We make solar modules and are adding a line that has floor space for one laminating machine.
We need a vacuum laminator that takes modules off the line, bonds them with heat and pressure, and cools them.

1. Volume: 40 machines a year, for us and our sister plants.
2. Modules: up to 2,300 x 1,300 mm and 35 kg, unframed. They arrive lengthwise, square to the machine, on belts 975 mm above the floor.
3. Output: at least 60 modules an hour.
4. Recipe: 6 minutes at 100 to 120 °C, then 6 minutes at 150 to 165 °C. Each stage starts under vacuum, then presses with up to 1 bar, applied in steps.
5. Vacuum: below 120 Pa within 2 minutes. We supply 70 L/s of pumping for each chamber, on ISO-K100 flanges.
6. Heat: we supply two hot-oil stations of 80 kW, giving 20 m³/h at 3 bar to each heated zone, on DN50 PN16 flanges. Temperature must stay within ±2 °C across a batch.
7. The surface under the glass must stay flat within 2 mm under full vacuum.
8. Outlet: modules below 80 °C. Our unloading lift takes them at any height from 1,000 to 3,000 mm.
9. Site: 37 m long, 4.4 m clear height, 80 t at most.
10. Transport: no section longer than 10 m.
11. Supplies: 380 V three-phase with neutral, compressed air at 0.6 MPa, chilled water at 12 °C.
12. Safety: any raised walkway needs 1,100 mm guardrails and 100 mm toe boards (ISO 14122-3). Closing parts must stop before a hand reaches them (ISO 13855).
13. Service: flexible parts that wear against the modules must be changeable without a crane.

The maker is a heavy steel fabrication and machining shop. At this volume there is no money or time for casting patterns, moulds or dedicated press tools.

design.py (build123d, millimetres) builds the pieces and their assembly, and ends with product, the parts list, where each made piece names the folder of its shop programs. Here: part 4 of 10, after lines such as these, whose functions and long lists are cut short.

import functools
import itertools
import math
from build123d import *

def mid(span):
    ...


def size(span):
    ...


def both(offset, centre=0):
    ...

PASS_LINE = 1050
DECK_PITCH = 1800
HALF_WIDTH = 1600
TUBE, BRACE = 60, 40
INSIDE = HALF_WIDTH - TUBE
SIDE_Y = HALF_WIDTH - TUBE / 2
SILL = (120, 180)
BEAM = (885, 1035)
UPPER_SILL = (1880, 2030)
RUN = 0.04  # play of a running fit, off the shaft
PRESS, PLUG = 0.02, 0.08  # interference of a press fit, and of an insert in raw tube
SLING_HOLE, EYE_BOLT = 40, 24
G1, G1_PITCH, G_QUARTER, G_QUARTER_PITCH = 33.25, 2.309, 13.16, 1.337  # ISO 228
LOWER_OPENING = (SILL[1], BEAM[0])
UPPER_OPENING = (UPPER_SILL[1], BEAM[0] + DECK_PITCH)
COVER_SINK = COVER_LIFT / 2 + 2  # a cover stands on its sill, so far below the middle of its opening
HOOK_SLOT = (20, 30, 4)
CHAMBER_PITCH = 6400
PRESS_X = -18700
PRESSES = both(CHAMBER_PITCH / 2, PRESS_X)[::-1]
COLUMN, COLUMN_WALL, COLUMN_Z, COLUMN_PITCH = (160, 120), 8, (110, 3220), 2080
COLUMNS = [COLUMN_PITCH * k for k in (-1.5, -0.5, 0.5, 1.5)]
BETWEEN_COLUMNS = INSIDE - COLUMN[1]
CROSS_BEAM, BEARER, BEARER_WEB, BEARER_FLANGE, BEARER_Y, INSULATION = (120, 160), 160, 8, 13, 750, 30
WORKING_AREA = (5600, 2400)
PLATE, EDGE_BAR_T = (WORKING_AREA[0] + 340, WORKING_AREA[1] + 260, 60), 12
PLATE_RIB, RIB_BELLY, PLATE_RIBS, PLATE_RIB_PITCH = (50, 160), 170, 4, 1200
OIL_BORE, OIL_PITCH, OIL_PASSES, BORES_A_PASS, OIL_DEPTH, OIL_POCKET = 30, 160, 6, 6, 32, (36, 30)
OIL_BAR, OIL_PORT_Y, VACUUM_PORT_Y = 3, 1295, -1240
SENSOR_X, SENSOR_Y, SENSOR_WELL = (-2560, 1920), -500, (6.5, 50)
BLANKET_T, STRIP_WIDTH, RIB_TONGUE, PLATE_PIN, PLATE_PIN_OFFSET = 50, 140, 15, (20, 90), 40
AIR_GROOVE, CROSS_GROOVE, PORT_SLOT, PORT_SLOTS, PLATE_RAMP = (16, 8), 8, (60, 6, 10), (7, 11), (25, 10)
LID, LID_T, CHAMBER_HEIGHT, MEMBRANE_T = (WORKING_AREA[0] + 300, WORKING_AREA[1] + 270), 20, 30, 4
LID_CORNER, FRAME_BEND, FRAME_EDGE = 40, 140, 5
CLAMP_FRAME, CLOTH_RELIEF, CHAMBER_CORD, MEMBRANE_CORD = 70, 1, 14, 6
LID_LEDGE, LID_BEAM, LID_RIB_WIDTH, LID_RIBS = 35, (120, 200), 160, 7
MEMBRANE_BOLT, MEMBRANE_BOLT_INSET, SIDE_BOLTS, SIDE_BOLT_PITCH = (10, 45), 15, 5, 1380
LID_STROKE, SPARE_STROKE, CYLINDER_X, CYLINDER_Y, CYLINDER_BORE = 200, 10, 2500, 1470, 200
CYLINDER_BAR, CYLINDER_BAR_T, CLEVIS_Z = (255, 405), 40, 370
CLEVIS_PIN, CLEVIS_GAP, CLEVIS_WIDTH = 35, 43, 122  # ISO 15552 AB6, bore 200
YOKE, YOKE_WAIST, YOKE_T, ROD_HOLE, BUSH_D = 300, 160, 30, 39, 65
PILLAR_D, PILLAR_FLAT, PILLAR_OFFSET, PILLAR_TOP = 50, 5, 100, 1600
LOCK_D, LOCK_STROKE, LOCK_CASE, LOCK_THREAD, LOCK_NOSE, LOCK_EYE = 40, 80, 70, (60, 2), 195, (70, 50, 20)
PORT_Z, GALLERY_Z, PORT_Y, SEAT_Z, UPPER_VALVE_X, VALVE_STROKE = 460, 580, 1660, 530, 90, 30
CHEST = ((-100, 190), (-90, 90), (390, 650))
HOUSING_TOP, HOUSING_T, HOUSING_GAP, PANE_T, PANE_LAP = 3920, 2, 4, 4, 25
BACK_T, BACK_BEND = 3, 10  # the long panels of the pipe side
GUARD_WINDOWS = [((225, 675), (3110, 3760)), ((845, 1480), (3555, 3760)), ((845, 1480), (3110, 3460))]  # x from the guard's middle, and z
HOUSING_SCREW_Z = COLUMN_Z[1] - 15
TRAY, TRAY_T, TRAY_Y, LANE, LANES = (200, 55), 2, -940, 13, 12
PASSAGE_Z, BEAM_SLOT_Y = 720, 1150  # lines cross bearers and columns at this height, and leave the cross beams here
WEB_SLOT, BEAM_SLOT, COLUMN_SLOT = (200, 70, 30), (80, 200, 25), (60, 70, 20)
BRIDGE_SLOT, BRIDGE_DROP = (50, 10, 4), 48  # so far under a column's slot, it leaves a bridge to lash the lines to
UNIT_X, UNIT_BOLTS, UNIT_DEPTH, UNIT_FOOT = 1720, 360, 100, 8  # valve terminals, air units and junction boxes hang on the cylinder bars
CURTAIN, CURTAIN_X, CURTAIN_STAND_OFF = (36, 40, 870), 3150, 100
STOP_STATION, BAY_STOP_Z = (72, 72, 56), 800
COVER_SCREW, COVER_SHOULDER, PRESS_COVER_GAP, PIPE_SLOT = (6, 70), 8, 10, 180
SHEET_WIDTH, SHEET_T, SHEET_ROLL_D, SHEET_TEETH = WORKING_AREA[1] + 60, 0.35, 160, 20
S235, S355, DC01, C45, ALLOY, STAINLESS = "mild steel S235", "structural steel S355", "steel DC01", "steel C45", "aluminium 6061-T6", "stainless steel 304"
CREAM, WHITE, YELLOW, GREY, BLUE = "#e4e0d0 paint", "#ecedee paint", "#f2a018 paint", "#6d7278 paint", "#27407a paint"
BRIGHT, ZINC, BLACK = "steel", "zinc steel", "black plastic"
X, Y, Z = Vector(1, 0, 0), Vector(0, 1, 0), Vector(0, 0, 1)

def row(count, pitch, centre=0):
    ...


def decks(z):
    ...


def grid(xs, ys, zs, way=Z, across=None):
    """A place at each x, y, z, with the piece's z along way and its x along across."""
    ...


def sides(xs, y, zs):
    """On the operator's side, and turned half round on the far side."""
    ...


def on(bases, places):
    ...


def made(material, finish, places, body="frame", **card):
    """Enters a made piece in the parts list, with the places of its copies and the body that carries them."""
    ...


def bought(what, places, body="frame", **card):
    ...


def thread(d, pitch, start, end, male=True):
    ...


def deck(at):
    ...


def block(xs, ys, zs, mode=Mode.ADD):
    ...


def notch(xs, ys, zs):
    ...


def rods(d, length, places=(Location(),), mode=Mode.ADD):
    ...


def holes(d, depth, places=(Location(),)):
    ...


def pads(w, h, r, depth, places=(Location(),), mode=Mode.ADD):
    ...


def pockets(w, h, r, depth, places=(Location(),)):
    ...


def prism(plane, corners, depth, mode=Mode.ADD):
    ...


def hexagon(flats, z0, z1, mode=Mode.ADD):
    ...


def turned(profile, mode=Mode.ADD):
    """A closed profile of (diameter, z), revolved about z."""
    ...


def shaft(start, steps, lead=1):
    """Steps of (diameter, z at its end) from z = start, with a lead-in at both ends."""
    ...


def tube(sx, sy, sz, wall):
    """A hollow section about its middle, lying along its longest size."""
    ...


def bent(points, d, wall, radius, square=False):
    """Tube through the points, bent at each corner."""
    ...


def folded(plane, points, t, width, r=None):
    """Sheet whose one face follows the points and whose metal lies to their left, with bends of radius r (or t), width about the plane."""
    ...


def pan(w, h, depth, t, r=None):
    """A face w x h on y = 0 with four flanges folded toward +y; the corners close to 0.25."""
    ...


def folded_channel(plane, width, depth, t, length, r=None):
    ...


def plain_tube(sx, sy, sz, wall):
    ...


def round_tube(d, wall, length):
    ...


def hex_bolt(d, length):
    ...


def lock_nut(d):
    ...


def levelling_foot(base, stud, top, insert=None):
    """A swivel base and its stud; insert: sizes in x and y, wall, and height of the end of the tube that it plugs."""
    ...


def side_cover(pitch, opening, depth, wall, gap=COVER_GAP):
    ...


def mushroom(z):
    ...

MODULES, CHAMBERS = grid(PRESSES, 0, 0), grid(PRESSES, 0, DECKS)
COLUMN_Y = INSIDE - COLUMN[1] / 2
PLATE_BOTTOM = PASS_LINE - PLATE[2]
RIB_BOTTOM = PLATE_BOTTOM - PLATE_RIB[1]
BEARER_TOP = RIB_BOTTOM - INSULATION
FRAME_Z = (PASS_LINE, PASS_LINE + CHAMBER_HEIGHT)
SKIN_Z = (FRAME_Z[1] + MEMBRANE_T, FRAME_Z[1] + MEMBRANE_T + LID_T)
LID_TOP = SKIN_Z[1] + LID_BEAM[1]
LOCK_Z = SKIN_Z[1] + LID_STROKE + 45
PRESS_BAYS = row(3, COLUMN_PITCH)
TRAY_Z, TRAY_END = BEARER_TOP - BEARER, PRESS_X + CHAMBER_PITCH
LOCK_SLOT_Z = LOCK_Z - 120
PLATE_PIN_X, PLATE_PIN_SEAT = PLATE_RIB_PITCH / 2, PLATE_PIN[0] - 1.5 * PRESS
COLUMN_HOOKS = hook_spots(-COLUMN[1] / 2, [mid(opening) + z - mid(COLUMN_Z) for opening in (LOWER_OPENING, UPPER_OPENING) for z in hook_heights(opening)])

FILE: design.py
COLUMN_PASSAGES, LOCK_PASSAGES, LOCK_SEATS = (grid(0, -COLUMN[1] / 2, decks(z - mid(COLUMN_Z)), Y) for z in (PASSAGE_Z, LOCK_SLOT_Z, LOCK_Z))
TIE_BRIDGES = [place for side, z in ((1, PASSAGE_Z), (-1, LOCK_SLOT_Z)) for place in grid(0, side * COLUMN[1] / 2, decks(z - BRIDGE_DROP - mid(COLUMN_Z)), Y * -side)]
BEAM_PASSAGES = grid(0, (TRAY_Y, BEAM_SLOT_Y), CROSS_BEAM[1] / 2, -Z)
COVER_SCREW_Z = [mid(opening) for opening in (LOWER_OPENING, UPPER_OPENING)]
BAR_SLOTS = (size(CYLINDER_BAR) + 30, CYLINDER_BAR_T + 0.2, 15, COLUMN[0], grid(-COLUMN[0] / 2, COLUMN_Y - CYLINDER_Y, decks(mid(CYLINDER_BAR) - mid(COLUMN_Z)), X, Z))
WEB_PASSAGES = grid([0, *SENSOR_X], -BEARER_WEB / 2, 0, Y)


def chamber(at):
    return f"{deck(at)} {1 + (at.X < PRESS_X)}"


def lid(at):
    return f"lid {chamber(at)}"


def press_column():
    tube(*COLUMN, size(COLUMN_Z), COLUMN_WALL)
    pockets(*HOOK_SLOT, COLUMN_WALL, COLUMN_HOOKS)
    pockets(*COLUMN_SLOT, COLUMN[1], COLUMN_PASSAGES)
    pockets(*BAR_SLOTS)
    holes(SLING_HOLE, COLUMN[1], grid(0, -COLUMN[1] / 2, size(COLUMN_Z) / 2 - 400, Y))
    holes(COVER_SCREW[0], COLUMN_WALL, grid(0, -COLUMN[1] / 2, HOUSING_SCREW_Z - mid(COLUMN_Z), Y))


@made(S235, CREAM, on(MODULES, sides(COLUMNS[::3], COLUMN_Y, mid(COLUMN_Z))))
def make_press_column():
    with BuildPart() as part:
        press_column()
        holes(COVER_SCREW[0], COLUMN[0], grid(-COLUMN[0] / 2, 0, HOUSING_SCREW_Z - mid(COLUMN_Z), X))
    return part.part


@made(S235, CREAM, on(MODULES, sides(COLUMNS[1:3], COLUMN_Y, mid(COLUMN_Z))))
def make_lock_column():
    with BuildPart() as part:
        press_column()
        pockets(*COLUMN_SLOT, COLUMN_WALL, LOCK_PASSAGES)
        pockets(*BRIDGE_SLOT, COLUMN_WALL, TIE_BRIDGES)
        holes(LOCK_THREAD[0], COLUMN[1], LOCK_SEATS)
        holes(COVER_SCREW[0], COLUMN_WALL, grid(0, -COLUMN[1] / 2, [z - mid(COLUMN_Z) for z in COVER_SCREW_Z], Y))
    return part.part


@bought("machine levelling mount M42, base 150, 80 kN, with weld-on plate", on(MODULES, grid(COLUMNS, both(COLUMN_Y), 0)), material=S235, finish=ZINC, grams=8000)
def make_press_foot():
    with BuildPart() as part:
        add(levelling_foot(150, 42, COLUMN_Z[0]))
        hexagon(65, COLUMN_Z[0] - 42, COLUMN_Z[0] - 20)
        pads(*COLUMN, COLUMN_WALL, 20, grid(0, 0, COLUMN_Z[0] - 20))
    return part.part


@made(S235, CREAM, grid(PRESSES, both(SIDE_Y), mid(SILL)))
def make_press_sill():
    return plain_tube(CHAMBER_PITCH, TUBE, size(SILL), 5)


@made(S235, CREAM, sides(PRESSES, SIDE_Y, [*decks(mid(BEAM)), mid(UPPER_SILL)]))
def make_press_beam():
    with BuildPart() as part:
        tube(CHAMBER_PITCH, TUBE, size(BEAM), 6)
        holes(6, TUBE / 2, grid(both(CURTAIN_X), 0, 0, -Y))
    return part.part


@made(S235, CREAM, on(CHAMBERS, grid(COLUMNS, 0, BEARER_TOP - BEARER - CROSS_BEAM[1] / 2)))
def make_cross_beam():
    with BuildPart() as part:  # also the duct to the far side
        tube(CROSS_BEAM[0], 2 * BETWEEN_COLUMNS, CROSS_BEAM[1], COLUMN_WALL)
        pockets(*BEAM_SLOT, COLUMN_WALL, BEAM_PASSAGES)
    return part.part


@made(S235, CREAM, on(CHAMBERS, grid(0, both(BEARER_Y), BEARER_TOP - BEARER / 2)))
def make_bearer():
    with BuildPart() as part:  # HEB 160
        Box(CHAMBER_PITCH - 40, BEARER, BEARER)
        for side in (-1, 1):
            notch(both(CHAMBER_PITCH / 2), (BEARER_WEB / 2 * side, BEARER * side), both(BEARER / 2 - BEARER_FLANGE))
        pockets(*WEB_SLOT, BEARER_WEB, WEB_PASSAGES)
        holes(PLATE_PIN[0] + 0.5, BEARER / 2, grid(PLATE_PIN_X, PLATE_PIN_OFFSET, 0))
    return part.part


@bought("pressure-proof mica insulation board 140 x 30", on(CHAMBERS, grid(0, both(BEARER_Y), BEARER_TOP)), finish="#b9b2a0 plastic", grams=32000)
def make_insulating_strip():
    with BuildPart() as part:
        block(both((PLATE_RIBS - 1) * PLATE_RIB_PITCH / 2 + 100), both(STRIP_WIDTH / 2), (0, INSULATION))
        holes(PLATE_PIN[0] + 0.5, INSULATION, grid(PLATE_PIN_X, PLATE_PIN_OFFSET, 0))
    return part.part


@made(S235, CREAM, on(CHAMBERS, grid(0, both(CYLINDER_Y), 0)))
def make_cylinder_bar():
    """It is pushed through all four columns of its side. The pump pipe slides on the far one."""
    with BuildPart() as part:
        block(both(COLUMNS[-1] + COLUMN[0] / 2 - 3), both(CYLINDER_BAR_T / 2), CYLINDER_BAR)
        holes(CLEVIS_PIN + 0.1, CYLINDER_BAR_T, grid(both(CYLINDER_X), -CYLINDER_BAR_T / 2, CLEVIS_Z, Y))
        holes(8, CYLINDER_BAR_T, grid([x for unit in both(UNIT_X) for x in both(UNIT_BOLTS, unit)], -CYLINDER_BAR_T / 2, mid(CYLINDER_BAR), Y))
    return part.part


def press_cover(opening):
    return side_cover(COLUMN_PITCH, opening, TUBE, COLUMN_WALL, PRESS_COVER_GAP)


def port_cover(opening, port):
    """Closes the pipe side of a press, screwed to its middle columns. Its slots are open to the lower edge, so that it comes off over the pipes"""
    top = port - mid(opening) + COVER_SINK + PIPE_SLOT / 2
    with BuildPart() as part:
        folded_channel(Plane.ZY, size(opening) - 2 * COVER_SINK, TUBE, BACK_T, len(PRESS_BAYS) * COLUMN_PITCH - PRESS_COVER_GAP, BACK_BEND)
        pockets(size(opening), PIPE_SLOT, PIPE_SLOT, TUBE, grid(PRESS_BAYS, 0, top - size(opening) / 2, Y, Z))
        holes(COVER_SHOULDER + 4, BACK_T, grid(COLUMNS[1:3], 0, COVER_SINK, Y))
    return part.part


@made(DC01, CREAM, on(MODULES, grid(PRESS_BAYS, -HALF_WIDTH, mid(LOWER_OPENING) - COVER_SINK)))
def make_lower_press_cover():
    return press_cover(LOWER_OPENING)


@made(DC01, CREAM, on(MODULES, grid(PRESS_BAYS, -HALF_WIDTH, mid(UPPER_OPENING) - COVER_SINK)))
def make_upper_press_cover():
    return press_cover(UPPER_OPENING)


@made(DC01, CREAM, grid(PRESSES, HALF_WIDTH, mid(LOWER_OPENING) - COVER_SINK, across=-X))
def make_lower_port_cover():
    return port_cover(LOWER_OPENING, PORT_Z)


@made(DC01, CREAM, grid(PRESSES, HALF_WIDTH, mid(UPPER_OPENING) - COVER_SINK, across=-X))
def make_upper_port_cover():
    return port_cover(UPPER_OPENING, PORT_Z + DECK_PITCH)


# ---------------------------------------------------------------- upper housing: walls all round the upper lids, screwed to the columns; the heat leaves by its open top
SIDE_WALL_Z, END_WALL_Z = (BEAM[1] + DECK_PITCH, HOUSING_TOP), (BEAM[1] + DECK_PITCH + 2 * TUBE, HOUSING_TOP)  # on the press beams; on the rims of the bays' roofs
GUARD_OFFSET = CHAMBER_PITCH / 4
PANE_X, PANE_Z = ((min(spans)[0] - PANE_LAP, max(spans)[1] + PANE_LAP) for spans in zip(*GUARD_WINDOWS))
END_WALLS = [place for way in (1, -1) for place in grid(PRESS_X + way * (CHAMBER_PITCH + TUBE), 0, mid(END_WALL_Z), across=Y * way)]


def housing_wall(length, zs, screws):
    pan(length, size(zs), TUBE, HOUSING_T, 2 * HOUSING_T)
    holes(COVER_SHOULDER + 4, HOUSING_T, grid(screws, 0, HOUSING_SCREW_Z - mid(zs), Y))


def lid_guard(way, windows=()):
    """It is taken off from the platform to change a membrane."""
    with BuildPart() as part:
        housing_wall(2 * GUARD_OFFSET - HOUSING_GAP, SIDE_WALL_Z, [way * (x - GUARD_OFFSET) for x in COLUMNS[2:]])
        for xs, zs in windows:
            pockets(size(xs), size(zs), 8, HOUSING_T, grid(mid(xs), 0, mid(zs) - mid(SIDE_WALL_Z), Y))
    return part.part


@made(DC01, CREAM, on(MODULES, grid(GUARD_OFFSET, -HALF_WIDTH, mid(SIDE_WALL_Z))))
def make_lid_guard():
    """Its windows lie at the press's end, before the lid's cylinder and guide."""
    return lid_guard(1, GUARD_WINDOWS)


@made(DC01, CREAM, on(MODULES, grid(-GUARD_OFFSET, -HALF_WIDTH, mid(SIDE_WALL_Z))))
def make_left_lid_guard():
    return lid_guard(-1)


@made("PC", "#2c2d2b plastic", on(MODULES, grid(GUARD_OFFSET + mid(PANE_X), HOUSING_T - HALF_WIDTH, mid(PANE_Z))))
def make_guard_pane():
    with BuildPart() as part:
        block(both(size(PANE_X) / 2), (0, PANE_T), both(size(PANE_Z) / 2))
    return part.part


@made(DC01, CREAM, grid(PRESSES, HALF_WIDTH, mid(SIDE_WALL_Z), across=-X))
def make_housing_back():
    with BuildPart() as part:
        folded_channel(Plane.ZY, size(SIDE_WALL_Z), TUBE, BACK_T, CHAMBER_PITCH - HOUSING_GAP, BACK_BEND)
        holes(COVER_SHOULDER + 4, BACK_T, grid(COLUMNS[1:3], 0, HOUSING_SCREW_Z - mid(SIDE_WALL_Z), Y))
    return part.part


@made(DC01, CREAM, END_WALLS)
def make_housing_end():
    with BuildPart() as part:
        housing_wall(2 * HALF_WIDTH, END_WALL_Z, both(COLUMN_Y))
    return part.part


# ---------------------------------------------------------------- heating plates, oil and vacuum
OIL_Z = PASS_LINE - OIL_DEPTH
OIL_PIPE, ELBOW, PUMP_PIPE, UPPER_PIPE = (60, 4), (90, 4), (110, 4), (45, 2.5)  # outside, wall
SOCKET, WELD_PREP, TORCH_ROOM = 16, 4, 90
OIL_FLANGE, OIL_FLANGE_HOLES = (165, 20, 102, 3), (125, 18)  # EN 1092-1 type 01, DN50 PN16: outside, thickness, raised face; bolt circle, holes
PUMP_FLANGE, CLAW_GROOVE = (130, 12, 102), (115, 125, 10)  # ISO 1609, ISO-K100: outside, thickness, recess; groove from, to, floor
UPPER_PORT_X, STANDPIPE_Y, STANDPIPE_TOP = UPPER_VALVE_X + 40, 1480, 1080
LID_PORT, LID_PORT_LENGTH = (-600, 1000), 240
OIL_GROUP = BORES_A_PASS * OIL_PITCH
OIL_BORES = grid(row(OIL_PASSES * BORES_A_PASS, OIL_PITCH), -PLATE[1] / 2, OIL_Z - PLATE_BOTTOM, Y)
OIL_TURNS = [(groups * OIL_GROUP - OIL_PITCH + 50, OIL_POCKET[0], 10, OIL_POCKET[1], grid(xs, side * PLATE[1] / 2, OIL_Z - PLATE_BOTTOM, Y * -side)) for groups, xs, side in (
    (2, row(OIL_PASSES // 2, 2 * OIL_GROUP), -1), (2, row(OIL_PASSES // 2 - 1, 2 * OIL_GROUP), 1), (1, both((OIL_PASSES - 1) * OIL_GROUP / 2), 1))]
PLATE_PORTS = [(OIL_PIPE, OIL_Z - PLATE_BOTTOM + 16, grid(both(COLUMN_PITCH), OIL_PORT_Y, 0)), (ELBOW, PLATE[2] - AIR_GROOVE[1] + 1, grid(0, VACUUM_PORT_Y, 0))]
GROOVE_X, GROOVE_Y = WORKING_AREA[0] / 2 + 30, SHEET_WIDTH / 2 + AIR_GROOVE[0]
PLATE_GROOVES = [(2 * GROOVE_X + AIR_GROOVE[0], AIR_GROOVE[0], AIR_GROOVE[0] / 2, AIR_GROOVE[1], grid(0, both(GROOVE_Y), PLATE[2], -Z)),
                 (2 * GROOVE_Y + CROSS_GROOVE, CROSS_GROOVE, CROSS_GROOVE / 2, AIR_GROOVE[1], grid(both(GROOVE_X), 0, PLATE[2], -Z, Y)),
                 (*PORT_SLOT[:2], PORT_SLOT[1] / 2, PORT_SLOT[2], grid(row(*PORT_SLOTS), VACUUM_PORT_Y + 5, PLATE[2], -Z, Y))]  # the port ends under a grid that carries the membrane
RIB_X, RIB_HALF = row(PLATE_RIBS, PLATE_RIB_PITCH), PLATE[1] / 2 - 50
OIL_PIPE_WAY = [(0, OIL_PORT_Y, PLATE_BOTTOM + SOCKET - PORT_Z), (0, OIL_PORT_Y, 0), (0, PORT_Y - 5, 0)]
ELBOW_WAY = [(0, VACUUM_PORT_Y, PLATE_BOTTOM + SOCKET - GALLERY_Z), (0, VACUUM_PORT_Y, 0), (0, CHEST[1][0] + SOCKET, 0)]
STANDPIPE_WAY = [(0, CHEST[1][1] - SOCKET, 0), (0, STANDPIPE_Y, 0), (0, STANDPIPE_Y, STANDPIPE_TOP - PORT_Z)]


def at_height(z):
    return on(CHAMBERS, grid(0, 0, z))


def port(pipe, depth, places):
    holes(pipe[0] - 2 * pipe[1], depth, places)
    holes(pipe[0] + 0.2, SOCKET, places)

@made(S235, BRIGHT, at_height(PLATE_BOTTOM))
def make_heating_plate():
    """Oil crosses the plate six times, through six bores at a time, turning in pockets of the long edges."""
    length, width, t = PLATE
    with BuildPart() as part:
        block(both(length / 2), both(width / 2), (0, t))
        for end in both(length / 2):  # sheet and pull bars run on over a ramp
            prism(Plane.XZ.offset(-width / 2), [(end, t), (end - math.copysign(PLATE_RAMP[0], end), t), (end, t - PLATE_RAMP[1])], width, Mode.SUBTRACT)
        holes(OIL_BORE, width, OIL_BORES)
        for pocket in (*OIL_TURNS, *PLATE_GROOVES):
            pockets(*pocket)
        for section, depth, places in PLATE_PORTS:
            port(section, depth, places)
            holes(section[0] + 2 * WELD_PREP, WELD_PREP, places)
        holes(12, 25, grid(SENSOR_X, SENSOR_Y, 0))
        holes(*SENSOR_WELL, grid(SENSOR_X, SENSOR_Y, 0))
    return part.part


@made(S235, BRIGHT, on(CHAMBERS, grid(0, both((PLATE[1] + EDGE_BAR_T) / 2), PLATE_BOTTOM)))
def make_edge_bar():
    with BuildPart() as part:
        block(both(PLATE[0] / 2), both(EDGE_BAR_T / 2), (0, PLATE[2]))
    return part.part


@made(S355, GREY, on(CHAMBERS, grid(RIB_X, 0, RIB_BOTTOM)))
def make_plate_rib():
    """Its tongue lies between the insulating strips, and guides the plate as it grows from its pin. The belly between the bearers holds the plate flat under vacuum."""
    (t, h), tongue = PLATE_RIB, BEARER_Y - STRIP_WIDTH / 2 - 3
    belly = BEARER_Y - BEARER / 2 - 12
    half = [(belly - RIB_BELLY, -RIB_BELLY), (belly, -RIB_TONGUE), (tongue, -RIB_TONGUE), (tongue, 0), (RIB_HALF - 260, 0), (RIB_HALF, h / 2), (RIB_HALF, h)]
    with BuildPart() as part:
        prism(Plane.YZ.offset(-t / 2), half + [(-y, z) for y, z in half[::-1]], t)
        for y, z in ((tongue, 0), (belly, -RIB_TONGUE)):
            fillet([part.edges().filter_by(Axis.X).sort_by_distance((0, side, z))[0] for side in both(y)], 3)
        holes(1.5 * t, t, grid(-t / 2, both(BEARER_Y + 180), h / 2 + 5, X))  # for slings
        holes(PLATE_PIN_SEAT, PLATE_PIN[1] / 2, grid(0, BEARER_Y + PLATE_PIN_OFFSET, 0))
    return part.part


@bought("ISO2338 20x90", on(CHAMBERS, grid(PLATE_PIN_X, BEARER_Y + PLATE_PIN_OFFSET, RIB_BOTTOM - PLATE_PIN[1] / 2 - 5)))
def make_plate_pin():
    with BuildPart() as part:
        shaft(0, [PLATE_PIN], 2)
    return part.part


@bought("foil-faced rock wool slab 50, cut to size, bonded with silicate cement", at_height(PLATE_BOTTOM - BLANKET_T), finish="aluminium", grams=78000)
def make_plate_blanket():
    with BuildPart() as part:
        block(both(PLATE[0] / 2), both(PLATE[1] / 2 - EDGE_BAR_T), (0, BLANKET_T))
        pockets(PLATE_RIB[0] + 10, 2 * RIB_HALF + 10, 2, BLANKET_T, grid(RIB_X, 0, 0))
        holes(60, BLANKET_T, grid(SENSOR_X, SENSOR_Y, 0))
        for (d, _), _, places in PLATE_PORTS:
            pockets(d + 2 * TORCH_ROOM, d + 2 * TORCH_ROOM, 20, BLANKET_T, places)  # open to the edge, for welding and leak test
    return part.part


THERMOCOUPLES = on(CHAMBERS, grid(SENSOR_X, SENSOR_Y, PLATE_BOTTOM, -Z))
THERMOCOUPLE_HEAD = 85


@bought("screw-in thermocouple type K, M12, with head", THERMOCOUPLES, finish=STAINLESS, grams=180, threads=[thread(12, 1.75, (0, 0, 0), (0, 0, -16))])
def make_thermocouple():
    with BuildPart() as part:
        shaft(-48, [(6, -16), (12, 50), (40, THERMOCOUPLE_HEAD)])
        hexagon(19, 0, 10)
    return part.part


def pipe(points, section):
    with BuildPart() as part:
        bent(points, *section, 2 * section[0])
    return part.part


@made(S235, GREY, on(CHAMBERS, grid(both(COLUMN_PITCH), 0, PORT_Z)))
def make_oil_pipe():
    return pipe(OIL_PIPE_WAY, OIL_PIPE)


@made(S235, GREY, on(CHAMBERS, grid(both(COLUMN_PITCH), PORT_Y, PORT_Z, Y)))
def make_oil_flange():
    (d, t, face, proud), (circle, hole), bore = OIL_FLANGE, OIL_FLANGE_HOLES, OIL_PIPE[0] + 0.2
    with BuildPart() as part:
        turned([(bore, -t), (d, -t), (d, -proud), (face, -proud), (face, 0), (bore, 0)])
        holes(hole, t, [Pos(Z=-t) * place for place in PolarLocations(circle / 2, 4, 45)])
    return part.part


@made(S235, GREY, at_height(GALLERY_Z))
def make_vacuum_elbow():
    """The manifold's only tie to the plate: its far end slides on the cylinder bar as the hot plate grows."""
    return pipe(ELBOW_WAY, ELBOW)


LOWER_VALVES = on(CHAMBERS, grid(0, 0, SEAT_Z))
UPPER_VALVES = on(CHAMBERS, grid(UPPER_VALVE_X, 0, PORT_Z, X))
LOWER_VALVE = dict(seat=PUMP_PIPE[0] - 2 * PUMP_PIPE[1], ring=109, disc=130, room=156, reach=CHEST[2][1] - SEAT_Z)
UPPER_VALVE = dict(seat=UPPER_PIPE[0] - 2 * UPPER_PIPE[1], ring=47.5, disc=70, room=86, reach=CHEST[0][1] - UPPER_VALVE_X)
VENT_SPOTS = grid(CHEST[0][0], 0, GALLERY_Z - PORT_Z, X) + grid(UPPER_PORT_X, CHEST[1][0], 0, Y, -X)
PIRANI_SPOT = grid(CHEST[0][1], 30, GALLERY_Z - PORT_Z, -X)
GAUGE_TAPS = grid(CHEST[0][1], -40, GALLERY_Z - PORT_Z, -X) + grid(UPPER_PORT_X, 0, CHEST[2][0] - PORT_Z)  # under and above the membrane
TAP_BORE, TAP_DEPTHS, TAP_THREAD, VENT_DEPTH = 10, (130, 130, 40), 16, 70
VALVE_ROOMS = ((LOWER_VALVE, grid(0, 0, SEAT_Z - PORT_Z)[0], 124), (UPPER_VALVE, grid(UPPER_VALVE_X, 0, 0, X)[0], UPPER_VALVE_X))  # with the depth of the bore under each seat
CHEST_PORTS = [(ELBOW, 60, grid(0, CHEST[1][0], GALLERY_Z - PORT_Z, Y)), (PUMP_PIPE, CHEST[1][1], grid(0, CHEST[1][1], 0, -Y)), (UPPER_PIPE, CHEST[1][1], grid(UPPER_PORT_X, CHEST[1][1], 0, -Y))]
DISC_T, CORD, BONNET_THREAD = 18, 5.3, 22
RING_GROOVE = (4.04, 4.3, 9)  # a dovetail of 60 degrees that holds its ring: mouth, depth, floor


@made(S235, GREY, at_height(PORT_Z), threads=[thread(LOWER_VALVE["room"] + 4, 2, (0, 0, CHEST[2][1] - PORT_Z), (0, 0, CHEST[2][1] - PORT_Z - 22), male=False)])
def make_valve_chest():
    """One valve opens the pump port to the room under the membrane, the other to the room above it; each room has a vent port."""
    with BuildPart() as part:
        block(*CHEST[:2], [z - PORT_Z for z in CHEST[2]])
        for valve, place, depth in VALVE_ROOMS:
            holes(valve["seat"] - 2, depth, [place * Pos(Z=-depth)])
            holes(valve["room"], valve["reach"], [place])
            holes(valve["room"] + 4, BONNET_THREAD, [place * Pos(Z=valve["reach"] - BONNET_THREAD)])
        for sizes in CHEST_PORTS:
            port(*sizes)
        holes(G1, VENT_DEPTH, VENT_SPOTS)
        for place, depth in zip(PIRANI_SPOT + GAUGE_TAPS, TAP_DEPTHS):
            holes(TAP_BORE, depth, [place])
            holes(G_QUARTER, TAP_THREAD, [place])
    return part.part


PIRANI_LENGTH = 110


@bought("Pirani vacuum transmitter G1/4, 24 V 1 W, 0 to 10 V", on(at_height(PORT_Z), PIRANI_SPOT), finish=STAINLESS, grams=160, threads=[thread(G_QUARTER, G_QUARTER_PITCH, (0, 0, 0), (0, 0, 11))])
def make_vacuum_transmitter():
    with BuildPart() as part:
        shaft(-PIRANI_LENGTH, [(16, -100), (42, -30), (18, 0), (G_QUARTER, 11)])
        hexagon(22, -10, 0)
    return part.part


@made(S235, GREY, on(CHAMBERS, grid(0, mid((CHEST[1][1] - SOCKET, PORT_Y - 8)), PORT_Z, Y)))
def make_pump_pipe():
    return round_tube(*PUMP_PIPE, PORT_Y - 8 - CHEST[1][1] + SOCKET)


@made(STAINLESS, STAINLESS, on(CHAMBERS, grid(0, PORT_Y, PORT_Z, Y)))
def make_pump_flange():
    (d, t, recess), (hub, groove, floor), socket = PUMP_FLANGE, CLAW_GROOVE, PUMP_PIPE[0] + 0.2
    with BuildPart() as part:
        turned([(recess, 0), (d, 0), (d, -t), (groove, -t), (groove, -floor), (hub, -floor), (hub, -SOCKET), (socket, -SOCKET), (socket, -SOCKET / 2), (recess, -SOCKET / 2)])
    return part.part


@made(S235, GREY, on(CHAMBERS, grid(UPPER_PORT_X, 0, PORT_Z)))
def make_standpipe():
    return pipe(STANDPIPE_WAY, UPPER_PIPE)


def ring_groove(ring):
    mouth, depth, floor = RING_GROOVE
    return [(ring + CORD + across, z) for across, z in ((-mouth, 0), (mouth, 0), (floor, depth), (-floor, depth))]


def valve_disc(seat, ring, disc, room, reach):
    with BuildPart() as part:
        shaft(0, [(disc, DISC_T), (30, DISC_T + 12)])
        turned(ring_groove(ring), Mode.SUBTRACT)
        holes(RING_GROOVE[2] + 0.4, RING_GROOVE[1], grid((ring + CORD) / 2, 0, 0))  # the cutter drops in here
        holes(12, 22, grid(0, 0, DISC_T - 10))
    return part.part


def valve_ring(seat, ring, disc, room, reach):
    with BuildPart() as part:
        Torus((ring + CORD) / 2, CORD / 2)
    return part.part


def actuator_ports(reach, way):
    return [Location(Plane(way * 44 + Z.cross(way) * aside + Z * (reach + 35), Z, way)) for aside in both(10)]


def valve_actuator(way, seat, ring, disc, room, reach):
    with BuildPart() as part:
        shaft(reach - 16, [(room + 4, reach), (room + 24, reach + 10), (75, reach + 85)])
        for (inner, outer), mode in ((both(4.8, room + 14), Mode.SUBTRACT), (both(3.6, room + 14), Mode.ADD)):  # the head comes with its O-ring, squeezed on the chest; one with it
            turned([(inner, reach), (outer, reach), (outer, reach + 2.7), (inner, reach + 2.7)], mode)
        hexagon(75, reach + 10, reach + 25)
        rods(16, 12, on(actuator_ports(reach, way), grid(0, 0, -12)))
        holes(16, 40, grid(0, 0, reach - 16))
        holes(63, VALVE_STROKE + 20, grid(0, 0, reach + 24))
    return part.part


def valve_rod(seat, ring, disc, room, reach):
    with BuildPart() as part:
        shaft(DISC_T - 4, [(12, DISC_T + 12), (16 - RUN, reach + 24), (63 - RUN, reach + 44)])
    return part.part


def bonnet_thread(valve):
    return [thread(valve["room"] + 4, 2, (0, 0, valve["reach"]), (0, 0, valve["reach"] - 16))]


def lower_valve(at):
    return f"chamber valve {chamber(at)}"


def upper_valve(at):
    return f"membrane valve {chamber(at)}"


LOWER_ACTUATOR = "valve air cylinder, bore 63, stroke 30, vacuum rod seal, screw-in head M160 x 2 with FKM face O-ring"
UPPER_ACTUATOR = "valve air cylinder, bore 63, stroke 30, vacuum rod seal, screw-in head M90 x 2 with FKM face O-ring"
ROD_END = [thread(12, 1.75, (0, 0, DISC_T + 12), (0, 0, DISC_T - 4))]
RING_SPOT = grid(0, 0, RING_GROOVE[1] - CORD / 2)


@made(STAINLESS, STAINLESS, LOWER_VALVES, lower_valve)
def make_chamber_valve_disc():
    return valve_disc(**LOWER_VALVE)


@bought("O-ring 109 x 5.3", on(LOWER_VALVES, RING_SPOT), lower_valve, material="rubber FKM", finish="black rubber", grams=15)
def make_chamber_valve_ring():
    return valve_ring(**LOWER_VALVE)


@bought(LOWER_ACTUATOR, LOWER_VALVES, finish="aluminium", grams=2300, threads=bonnet_thread(LOWER_VALVE))
def make_chamber_valve_cylinder():
    return valve_actuator(-Y, **LOWER_VALVE)


@bought(LOWER_ACTUATOR, LOWER_VALVES, lower_valve, finish=STAINLESS, grams=350, threads=ROD_END)
def make_chamber_valve_rod():
    return valve_rod(**LOWER_VALVE)


@made(STAINLESS, STAINLESS, UPPER_VALVES, upper_valve)
def make_membrane_valve_disc():
    return valve_disc(**UPPER_VALVE)


@bought("O-ring 47.5 x 5.3", on(UPPER_VALVES, RING_SPOT), upper_valve, material="rubber FKM", finish="black rubber", grams=7)
def make_membrane_valve_ring():
    return valve_ring(**UPPER_VALVE)


@bought(UPPER_ACTUATOR, UPPER_VALVES, finish="aluminium", grams=1100, threads=bonnet_thread(UPPER_VALVE))
def make_membrane_valve_cylinder():
    return valve_actuator(-X, **UPPER_VALVE)


@bought(UPPER_ACTUATOR, UPPER_VALVES, upper_valve, finish=STAINLESS, grams=320, threads=ROD_END)
def make_membrane_valve_rod():
    return valve_rod(**UPPER_VALVE)


COIL_SOCKET = grid(0, 85, -40, Y)


def vent(coil):
    shaft(-140, [(44, -80), (G1, 16)])
    hexagon(46, -80, 0)
    block(both(20), (20, 85), both(coil / 2, -40))
    holes(25, 156, grid(0, 0, -140))


VENT_THREAD = [thread(G1, G1_PITCH, (0, 0, 0), (0, 0, 16))]


@bought("solenoid vent valve G1, 24 V 12 W, with silencer and manual override", on(at_height(PORT_Z), VENT_SPOTS[:1]), finish="brass", grams=1100, threads=VENT_THREAD)
def make_vent_valve():
    with BuildPart() as part:
        vent(44)
    return part.part


@bought("proportional vacuum regulator G1, 24 V 12 W, with its own pressure sensor, -100 to 0 kPa, set and actual value 0 to 10 V, silencer and manual override",
        on(at_height(PORT_Z), VENT_SPOTS[1:]), finish="aluminium", grams=1400, threads=VENT_THREAD)
def make_membrane_regulator():
    """Measures the room above the membrane, and lets air in up to each pressure step of the recipe."""
    with BuildPart() as part:
        vent(64)
    return part.part


# ---------------------------------------------------------------- lids
LID_BEAM_Y = LID[1] / 2 - LID_LEDGE - LID_BEAM[0] / 2
LID_INSIDE = LID_BEAM_Y - LID_BEAM[0] / 2
LID_BEAM_Z = SKIN_Z[1] + LID_BEAM[1] / 2
SEAL_PATH = (LID[0] - CLAMP_FRAME, LID[1] - CLAMP_FRAME, FRAME_BEND)
CLOTH_BAR_X, CLOTH_BAR_Z, CLOTH_BAR_D, CLOTH_BAR_DROP = LID[0] / 2 + 80, LID_TOP - 50, 25, 2
CLOTH_BAR_NECKS = [both(LID_BEAM[0] / 2 + 3, y) for y in both(LID_BEAM_Y)]
PILLAR_Y = INSIDE - PILLAR_D / 2 + PILLAR_FLAT
CYLINDERS = on(CHAMBERS, sides(both(CYLINDER_X), CYLINDER_Y, CLEVIS_Z))
CORD_GROOVES, CORD_MOUTHS, DOVETAIL_FLOOR = {CHAMBER_CORD: 11, MEMBRANE_CORD: 4.6}, {CHAMBER_CORD: 12, MEMBRANE_CORD: 5.8}, 17  # depth, width, and the chamber seal's undercut
MEMBRANE_BOLTS = grid(row(SIDE_BOLTS, SIDE_BOLT_PITCH), both(LID[1] / 2 - MEMBRANE_BOLT_INSET), 0) + grid(both(LID[0] / 2 - MEMBRANE_BOLT_INSET), 0, 0)  # outside both seals
LOCK_EYES = grid(COLUMNS[1:3], -LID_BEAM[0] / 2, LOCK_Z - LID_STROKE - LID_BEAM_Z, Y)
LID_GROOVES = [(WORKING_AREA[0], AIR_GROOVE[0], AIR_GROOVE[0] / 2, 3, grid(0, both(LID_PORT[1]), 0)),
               (2 * LID_PORT[1], AIR_GROOVE[0], AIR_GROOVE[0] / 2, 3, grid(LID_PORT[0], 0, 0, across=Y))]  # air passes above the membrane where it lies against the skin


def groove_flanks(cord):
    w, h, r = SEAL_PATH
    return [(w + side, h + side, r + side / 2) for side in both(-CORD_MOUTHS[cord])]


def seal_groove(cord):
    outer, inner = groove_flanks(cord)
    with BuildSketch() as ring:
        RectangleRounded(*outer)
        RectangleRounded(*inner, mode=Mode.SUBTRACT)
    extrude(ring.sketch, CORD_GROOVES[cord], mode=Mode.SUBTRACT)


def seal_cord(cord):
    """Hollow, so that it has room in a groove that grips it."""
    w, h, r = SEAL_PATH
    with BuildPart() as part:
        with BuildLine() as path:
            FilletPolyline((-w / 2, -h / 2), (w / 2, -h / 2), (w / 2, h / 2), (-w / 2, h / 2), radius=r, close=True)
        with BuildSketch(Plane(path.wire() @ 0, Z, path.wire() % 0)):
            Circle(cord / 2)
            Circle(cord / 4, mode=Mode.SUBTRACT)
        sweep(path=path.wire())
    return part.part


@made(S235, CREAM, at_height(SKIN_Z[0]), lid)
def make_lid_skin():
    with BuildPart() as part:
        pads(*LID, LID_CORNER, LID_T)
        seal_groove(MEMBRANE_CORD)
        for groove in LID_GROOVES:
            pockets(*groove)
        holes(UPPER_PIPE[0] + 0.2, LID_T, grid(*LID_PORT, 0))
        holes(MEMBRANE_BOLT[0] + 2, LID_T, MEMBRANE_BOLTS)
    return part.part


@made(S235, CREAM, on(CHAMBERS, sides(0, LID_BEAM_Y, LID_BEAM_Z)), lid)
def make_lid_beam():
    with BuildPart() as part:
        tube(2 * CLOTH_BAR_X + 80, *LID_BEAM, 8)
        pockets(*LOCK_EYE, 8, LOCK_EYES)
        holes(CLOTH_BAR_D + 0.2, LID_BEAM[0], grid(both(CLOTH_BAR_X), -LID_BEAM[0] / 2, CLOTH_BAR_Z - LID_BEAM_Z + CLOTH_BAR_DROP + 0.1, Y))
    return part.part


@made(S355, CREAM, on(CHAMBERS, grid(row(LID_RIBS, (LID[0] - 2 * LID_LEDGE - LID_RIB_WIDTH) / (LID_RIBS - 1)), 0, LID_BEAM_Z)), lid)
def make_lid_rib():
    return plain_tube(LID_RIB_WIDTH, 2 * LID_INSIDE, LID_BEAM[1], 10)


def yoke():
    """Lies across the lid, and takes a cylinder's rod at each end."""
    pads(YOKE, 2 * PILLAR_Y + 100, 30, YOKE_T)
    pockets(YOKE, 2 * LID_INSIDE - YOKE, 70, YOKE_T, grid(both((YOKE + YOKE_WAIST) / 2), 0, 0))
    holes(ROD_HOLE, YOKE_T, grid(0, both(CYLINDER_Y), 0))
    holes(EYE_BOLT, YOKE_T, grid(0, both(LID_INSIDE - 70), 0))


@made(S235, CREAM, on(CHAMBERS, grid(-CYLINDER_X, 0, LID_TOP)), lid)
def make_lid_yoke():
    with BuildPart() as part:
        yoke()
    return part.part


@made(S235, CREAM, on(CHAMBERS, grid(CYLINDER_X, 0, LID_TOP)), lid)
def make_guide_yoke():
    with BuildPart() as part:  # only one end is guided, so that the hot lid can grow
        yoke()
        holes(BUSH_D, YOKE_T, grid(PILLAR_OFFSET, both(PILLAR_Y), 0))
    return part.part


BUSH, BUSH_BORE = (-45, [(BUSH_D + 4 * PRESS, 0), (78, 8)]), (PILLAR_D + 6, PILLAR_D + 1.5)


@made("bronze CuSn12", "bronze", on(CHAMBERS, grid(CYLINDER_X + PILLAR_OFFSET, both(PILLAR_Y), LID_TOP + YOKE_T)), lid)
def make_guide_bush():
    with BuildPart() as part:  # its bore is long across the lid, which grows 4 that way, and binds only if one end leads by 140
        shaft(*BUSH)
        pockets(*BUSH_BORE, PILLAR_D, 60, grid(0, 0, BUSH[0], across=Y))
    return part.part


PILLAR, PILLAR_FLAT_LENGTH = (0, [(PILLAR_D, PILLAR_TOP - BEAM[0])], 3), size(BEAM) + 5


@made(S355, BRIGHT, on(CHAMBERS, sides(CYLINDER_X + PILLAR_OFFSET, PILLAR_Y, BEAM[0])))
def make_guide_pillar():
    with BuildPart() as part:
        shaft(*PILLAR)
        notch(both(PILLAR_D), (-PILLAR_D, PILLAR_FLAT - PILLAR_D / 2), (0, PILLAR_FLAT_LENGTH))
    return part.part


@made(S235, CREAM, on(CHAMBERS, grid(*LID_PORT, SKIN_Z[0] + 5 + LID_PORT_LENGTH / 2)), lid)
def make_lid_port():
    return round_tube(*UPPER_PIPE, LID_PORT_LENGTH)


@bought("silicone laminator membrane, 4 thick, cut to size", at_height(FRAME_Z[1]), lid, material="silicone", finish="#8c8f94 rubber", grams=72000)
def make_membrane():
    with BuildPart() as part:
        pads(*LID, FRAME_BEND + CLAMP_FRAME / 2, MEMBRANE_T)
        holes(MEMBRANE_BOLT[0] + 1, MEMBRANE_T, MEMBRANE_BOLTS)
    return part.part


WINDOW, FRAME_CORNER = [side - 2 * CLAMP_FRAME for side in LID], FRAME_BEND - CLAMP_FRAME / 2
RELIEF_HALF, FRAME_JOINT = SHEET_WIDTH / 2 + 10, 2600


def dovetail(middle):
    """The section of the chamber seal's groove along a straight side."""
    mouth, depth = CORD_MOUTHS[CHAMBER_CORD], CORD_GROOVES[CHAMBER_CORD]
    return [(middle + across / 2, z) for across, z in ((-mouth, 0), (mouth, 0), (DOVETAIL_FLOOR, depth), (-DOVETAIL_FLOOR, depth))]


def frame_bar(xs, ys):
    """The part of the membrane's clamp frame within these spans: four flat bars are butt-welded to a ring, and then machined."""
    t = size(FRAME_Z)
    with BuildPart() as part:
        pads(*LID, FRAME_CORNER + CLAMP_FRAME, t)
        pockets(*WINDOW, FRAME_CORNER, t)
        seal_groove(CHAMBER_CORD)
        for plane, (along, across) in ((Plane.YZ, WINDOW), (Plane.XZ, WINDOW[::-1])):
            start, straight = plane.offset(FRAME_CORNER - along / 2), along - 2 * FRAME_CORNER
            half = [(across / 2, t - FRAME_EDGE), (across / 2 + FRAME_EDGE, t)]  # the membrane is drawn down over this bevel; the corners are blended by hand
            prism(start, half + [(-u, z) for u, z in half[::-1]], straight, Mode.SUBTRACT)
            for middle in both((across + CLAMP_FRAME) / 2):
                prism(start, dovetail(middle), straight, Mode.SUBTRACT)
        notch(both(LID[0]), both(RELIEF_HALF), (0, CLOTH_RELIEF))
        holes(MEMBRANE_BOLT[0], t, MEMBRANE_BOLTS)
        block(xs, ys, (0, t), Mode.INTERSECT)
    return part.part


FRAME_BARS = on(at_height(FRAME_Z[0]), [Rot(Z=turn) for turn in (0, 180)])


@made(S235, BRIGHT, FRAME_BARS, lid)
def make_clamp_frame():
    """A long side; it lands on the plate."""
    return frame_bar(both(FRAME_JOINT), (0, LID[1]))


@made(S235, BRIGHT, FRAME_BARS, lid)
def make_clamp_frame_end():
    """Bent on edge, and relieved for sheet and cloth."""
    return frame_bar((FRAME_JOINT, LID[0]), both(LID[1]))


@bought("hollow silicone cord 14 x 7, cut 5% short and joined to a ring", at_height(FRAME_Z[0] + CORD_GROOVES[CHAMBER_CORD] - CHAMBER_CORD / 2), lid, material="silicone", finish="#b5452f rubber", grams=2250)
def make_chamber_seal():
    return seal_cord(CHAMBER_CORD)


@bought("hollow silicone cord 6 x 3, joined to a ring", at_height(SKIN_Z[0] + CORD_GROOVES[MEMBRANE_CORD] - MEMBRANE_CORD / 2), lid, material="silicone", finish="#b5452f rubber", grams=410)
def make_membrane_seal():
    return seal_cord(MEMBRANE_CORD)


@bought("ISO4017 M10x45", on(at_height(SKIN_Z[1]), MEMBRANE_BOLTS), lid)
def make_membrane_bolt():
    """They draw frame and membrane up against the skin's seal."""
    return hex_bolt(*MEMBRANE_BOLT)


@made(STAINLESS, STAINLESS, on(CHAMBERS, grid(both(CLOTH_BAR_X), 0, CLOTH_BAR_Z, Y)), lid)
def make_cloth_bar():
    """Its necks drop on the walls of the lid's beams, so that it can't wander out."""
    neck = CLOTH_BAR_D - 2 * CLOTH_BAR_DROP
    with BuildPart() as part:
        Cylinder(CLOTH_BAR_D / 2, 2 * LID_BEAM_Y + LID_BEAM[0] + 30)
        for start, end in CLOTH_BAR_NECKS:
            turned([(neck, start), (2 * neck, start), (2 * neck, end), (neck, end)], Mode.SUBTRACT)
    return part.part


@bought("PTFE glass cloth 0.35, hemmed at both ends", at_height(FRAME_Z[0] + CLOTH_RELIEF), lid, material="fabric", finish="#8a6b42 plastic", grams=11000)
def make_release_cloth():
    r, top, width = CLOTH_BAR_D / 2, CLOTH_BAR_Z - FRAME_Z[0] - CLOTH_RELIEF, 2 * LID_INSIDE - 0.2
    half = [(LID[0] / 2 + 25, -SHEET_T), (CLOTH_BAR_X + r + SHEET_T, top - 30), (CLOTH_BAR_X + r + SHEET_T, top)]
    with BuildPart() as part:
        folded(Plane.XZ, [(-x, z) for x, z in half[::-1]] + half, SHEET_T, width)
        block(both(LID[0] / 2), both(SHEET_WIDTH / 2), (-SHEET_T, 0))
        hems = grid(both(CLOTH_BAR_X), -width / 2, top, Y)
        rods(2 * r + 4 * SHEET_T, width, hems)
        holes(2 * r + 0.1, width, hems)
    return part.part


# Each cylinder has a position sensor and a proportional valve of its own; the terminal keeps the four within 5 of each other, or stops them.
LID_CYLINDER = "air cylinder ISO 15552, bore 200, stroke 210, long rod, rear clevis AB6, pilot check valves, position sensor 0 to 10 V"
BORE_FLOOR = 120
PISTON_Z = BORE_FLOOR + SPARE_STROKE  # with the lid on its plate
CYLINDER_HEAD = PISTON_Z + 60 + LID_STROKE
CYLINDER_PORTS = grid(0, 140, (BORE_FLOOR - 30, CYLINDER_HEAD + 20), Y)
CYLINDER_SWITCH = grid(60, 120, CYLINDER_HEAD + 20, Y)


@bought(LID_CYLINDER, CYLINDERS, finish="aluminium", grams=15000)
def make_lid_cylinder():
    top = CYLINDER_HEAD
    with BuildPart() as part:
        pads(220, 220, 22, 60, grid(0, 0, (BORE_FLOOR - 60, top)))
        rods(CYLINDER_BORE + 10, top - BORE_FLOOR, grid(0, 0, BORE_FLOOR))
        rods(16, top - BORE_FLOOR, grid(both(87.5), both(87.5), BORE_FLOOR))
        pads(64, 120, 30, (CLEVIS_WIDTH - CLEVIS_GAP) / 2, grid(0, (-CLEVIS_WIDTH / 2, CLEVIS_GAP / 2), 28, Y))
        holes(CLEVIS_PIN, CLEVIS_WIDTH, grid(0, -CLEVIS_WIDTH / 2, 0, Y))
        holes(CYLINDER_BORE, top - BORE_FLOOR, grid(0, 0, BORE_FLOOR))
        holes(40, 60, grid(0, 0, top))
        rods(32, 30, on(CYLINDER_PORTS, grid(0, 0, -30)))
        rods(16, 10, on(CYLINDER_SWITCH, grid(0, 0, -10)))
    return part.part


ROD_SHOULDER, ROD_THREAD = LID_TOP - CLEVIS_Z, 72


@bought(LID_CYLINDER, CYLINDERS, lid, finish="chrome", grams=11000, threads=[thread(36, 2, (0, 0, ROD_SHOULDER), (0, 0, ROD_SHOULDER + ROD_THREAD))])
def make_lid_cylinder_rod():
    with BuildPart() as part:
        shaft(PISTON_Z, [(CYLINDER_BORE - 0.1, PISTON_Z + 60), (40 - RUN, ROD_SHOULDER), (36, ROD_SHOULDER + ROD_THREAD)], 2)
        hexagon(55, ROD_SHOULDER - 18, ROD_SHOULDER)
    return part.part


@bought("ISO7040 M36x2", on(CYLINDERS, grid(0, 0, ROD_SHOULDER + YOKE_T)), lid)
def make_rod_nut():
    return lock_nut(36)


@bought("clevis pin 35 x 130 with head, groove and circlip", on(CYLINDERS, grid(0, -CLEVIS_WIDTH / 2, 0, Y)), finish=ZINC, grams=1040)
def make_clevis_pin():
    with BuildPart() as part:
        shaft(-6, [(CLEVIS_PIN + 10, 0), (CLEVIS_PIN, CLEVIS_WIDTH + 0.4), (CLEVIS_PIN - 2, CLEVIS_WIDTH + 2), (CLEVIS_PIN, CLEVIS_WIDTH + 8)], 2)
    return part.part


LOCK_CYLINDER = "locking pin air cylinder, bore 50, stroke 80, pin 40, screw-in body M60 x 2, two reed switches"
LOCKS = on(CHAMBERS, grid(COLUMNS[1:3], -INSIDE, LOCK_Z, Y) + grid(COLUMNS[1:3], INSIDE, LOCK_Z, -Y, -X))  # four pins enter the raised lid's beams
LOCK_PORTS = grid((-17, 17, 0), 38, -36, Y)  # two for air, one for the switches


def lock(at):
    return f"{'front' if at.Y < 0 else 'rear'} {'exit' if at.X < PRESSES[at.X < PRESS_X] else 'entry'} lock {chamber(at)}"


@bought(LOCK_CYLINDER, LOCKS, finish=GREY, grams=3800, threads=[thread(*LOCK_THREAD, (0, 0, 0), (0, 0, COLUMN[1] + 4))])
def make_lock_cylinder():
    with BuildPart() as part:
        shaft(-50, [(LOCK_CASE, 0), (LOCK_THREAD[0], COLUMN[1] + 4), (LOCK_THREAD[0] - 4, LOCK_NOSE)])
        hexagon(80, -14, 0)
        block(both(26), (0, 38), (-48, -22))
        holes(50, LOCK_STROKE + 20, grid(0, 0, -40))
        holes(LOCK_D, LOCK_NOSE)
    return part.part


@bought(LOCK_CYLINDER, LOCKS, lock, finish="chrome", grams=2200)
def make_lock_pin():
    with BuildPart() as part:
        shaft(-40, [(50 - RUN, -20), (LOCK_D - RUN, LOCK_NOSE - 2)], 2)
    return part.part


# ---------------------------------------------------------------- air supply, controls and guards of the presses
UNIT_Y = CYLINDER_Y + CYLINDER_BAR_T / 2
VALVE_TERMINALS = on(CHAMBERS, grid(UNIT_X, -UNIT_Y, mid(CYLINDER_BAR)))
AIR_UNITS = grid(PRESSES[0] - UNIT_X, -UNIT_Y, decks(mid(CYLINDER_BAR)))
JUNCTION_BOXES = grid(PRESSES[1] + UNIT_X, UNIT_Y, decks(mid(CYLINDER_BAR)), across=-X)
UNIT_TOP = size(CYLINDER_BAR) / 2
TERMINAL_PORTS = [grid(x, -30 - 36 * (k % 2), UNIT_TOP)[0] for k, x in enumerate(row(42, 15.5))]
AIR_UNIT_PORTS = grid(row(3, 50, 240), -50, UNIT_TOP)
JUNCTION_PORTS = grid(row(11, 42), -50, UNIT_TOP)


def bar_unit(ports, d):
    """The foot rail of a unit that hangs on a cylinder bar, with its back on y = 0, and the ports on its top."""
    pads(2 * UNIT_BOLTS + 30, 60, 6, UNIT_FOOT, grid(0, 0, 0, -Y))
    holes(9, UNIT_FOOT, grid(both(UNIT_BOLTS), 0, 0, -Y))
    rods(d, 20, on(ports, grid(0, 0, -20)))


@bought("valve terminal 24 V 30 W with fieldbus node: four proportional 5/3 and six 5/2 valves with manual override, thermocouple, analogue, safe and plain inputs, outputs", VALVE_TERMINALS, finish="aluminium", grams=9500)
def make_valve_terminal():
    with BuildPart() as part:
        bar_unit(TERMINAL_PORTS, 18)
        block(both(330), (-80, 0), both(UNIT_TOP - 8))
        pads(38, 110, 3, UNIT_DEPTH, grid(row(16, 40), 0, 0, -Y))
    return part.part


@bought("air service unit G1, 0.8 MPa: lockable shut-off valve, filter, regulator, soft start, branch block", AIR_UNITS, finish="aluminium", grams=5200)
def make_air_service_unit():
    with BuildPart() as part:
        bar_unit(AIR_UNIT_PORTS, 24)
        block((-260, 320), (-85, 0), (-10, UNIT_TOP - 15))
        pads(90, 80, 8, UNIT_DEPTH, grid(row(4, 100, -60), 0, 25, -Y))
        rods(70, 70, grid((-110, -10), -50, -85))
        rods(46, 30, grid(-290, -50, 25, X))
        holes(G1, 20, grid(-290, -50, 25, X))
    return part.part


@bought("junction box IP65 with terminals, eleven M23 and M12 sockets, and two heavy-duty sockets for the main cabinet's lines", JUNCTION_BOXES, finish="#c9cbc8 paint", grams=6500)
def make_junction_box():
    half = 235
    sockets = grid(half, both(22, -54), 0, X, Z)  # on the end away from the oil pipe, with 330 of room for the plugs
    with BuildPart() as part:
        bar_unit(JUNCTION_PORTS, 28)
        pads(2 * half, 2 * UNIT_TOP - 30, 4, UNIT_DEPTH, grid(0, 0, 0, -Y))
        pads(112, 42, 4, 28, sockets)
        pockets(104, 34, 2, 28, sockets)
    return part.part


@bought("ISO4017 M8x25", on(VALVE_TERMINALS + AIR_UNITS + JUNCTION_BOXES, grid(both(UNIT_BOLTS), -UNIT_FOOT, 0, -Y)))
def make_unit_bolt():
    return hex_bolt(8, 25)


@bought("galvanised cable tray 200 x 55, joined to length, with drop-outs", grid(PRESS_X, (TRAY_Y, -TRAY_Y), decks(TRAY_Z)), material=DC01, finish=ZINC, grams=45000)
def make_cable_tray():
    with BuildPart() as part:
        folded_channel(Plane.YZ, *TRAY, TRAY_T, 2 * CHAMBER_PITCH)
        pockets(BEAM_SLOT[0] + 10, TRAY[0] - 24, 15, TRAY_T, on(grid(both(CHAMBER_PITCH / 2), 0, 0), grid(COLUMNS, 0, 0)))
    return part.part


# One curtain looks along both presses on each side of the lower deck; breaking it stops lids, sheet and brush.
# It fills the deck's opening, 390 from the lid's edge: ISO 13855 for a stop in 0.15 s.
CURTAINS = sides(both(CHAMBER_PITCH / 2 + CURTAIN_X, PRESS_X), HALF_WIDTH, mid(BEAM))
CURTAIN_SOCKET = grid(0, -UNIT_FOOT - CURTAIN_STAND_OFF - CURTAIN[1] / 2, 40, -Z)


@bought("safety light curtain, type 4, 850 high, resolution 14, 15 m, 24 V 5 W, sender or receiver with bracket", CURTAINS, finish="#e8c020 paint", grams=2300)
def make_light_curtain():
    w, depth, height = CURTAIN
    with BuildPart() as part:
        block(both(w / 2), (-UNIT_FOOT, 0), (-30, 200))
        block(both(UNIT_FOOT / 2), (-UNIT_FOOT - CURTAIN_STAND_OFF, 0), (60, 200))
        block(both(w / 2), (0, 30), (size(BEAM) / 2, size(BEAM) / 2 + UNIT_FOOT))
        pads(w, depth, 5, height, on(CURTAIN_SOCKET, grid(0, 0, -height)))
        holes(6.6, UNIT_FOOT, grid(0, 0, 0, -Y))
    return part.part


@bought("ISO4017 M6x16", on(CURTAINS, grid(0, -UNIT_FOOT, 0, -Y)))
def make_curtain_bolt():
    return hex_bolt(6, 16)


STATION_SOCKET = grid(-STOP_STATION[0] / 2, 0, -STOP_STATION[2] / 2, -X)


@bought("emergency stop button in its box, mushroom 40, two break contacts, M12 socket, stud M6",
        [grid(PRESSES[1] + CURTAIN_X, side * HALF_WIDTH, mid(BEAM) + level, Y * -side, Z)[0] for side, level in ((-1, 0), (1, 0), (-1, DECK_PITCH))],
        material="PA6", finish="#b3261e plastic", grams=240, threads=[thread(6, 1, (0, 0, 0), (0, 0, 10))])
def make_stop_station():
    """Between the presses: on both sides, and on the platform."""
    w, h, depth = STOP_STATION
    with BuildPart() as part:
        pads(w, h, 6, depth, grid(0, 0, -depth))
        mushroom(-depth)
        rods(6, 10)
    return part.part


ENTRY_X, EXIT_X = PRESS_X + CHAMBER_PITCH, PRESS_X - CHAMBER_PITCH  # the ends of the press frames
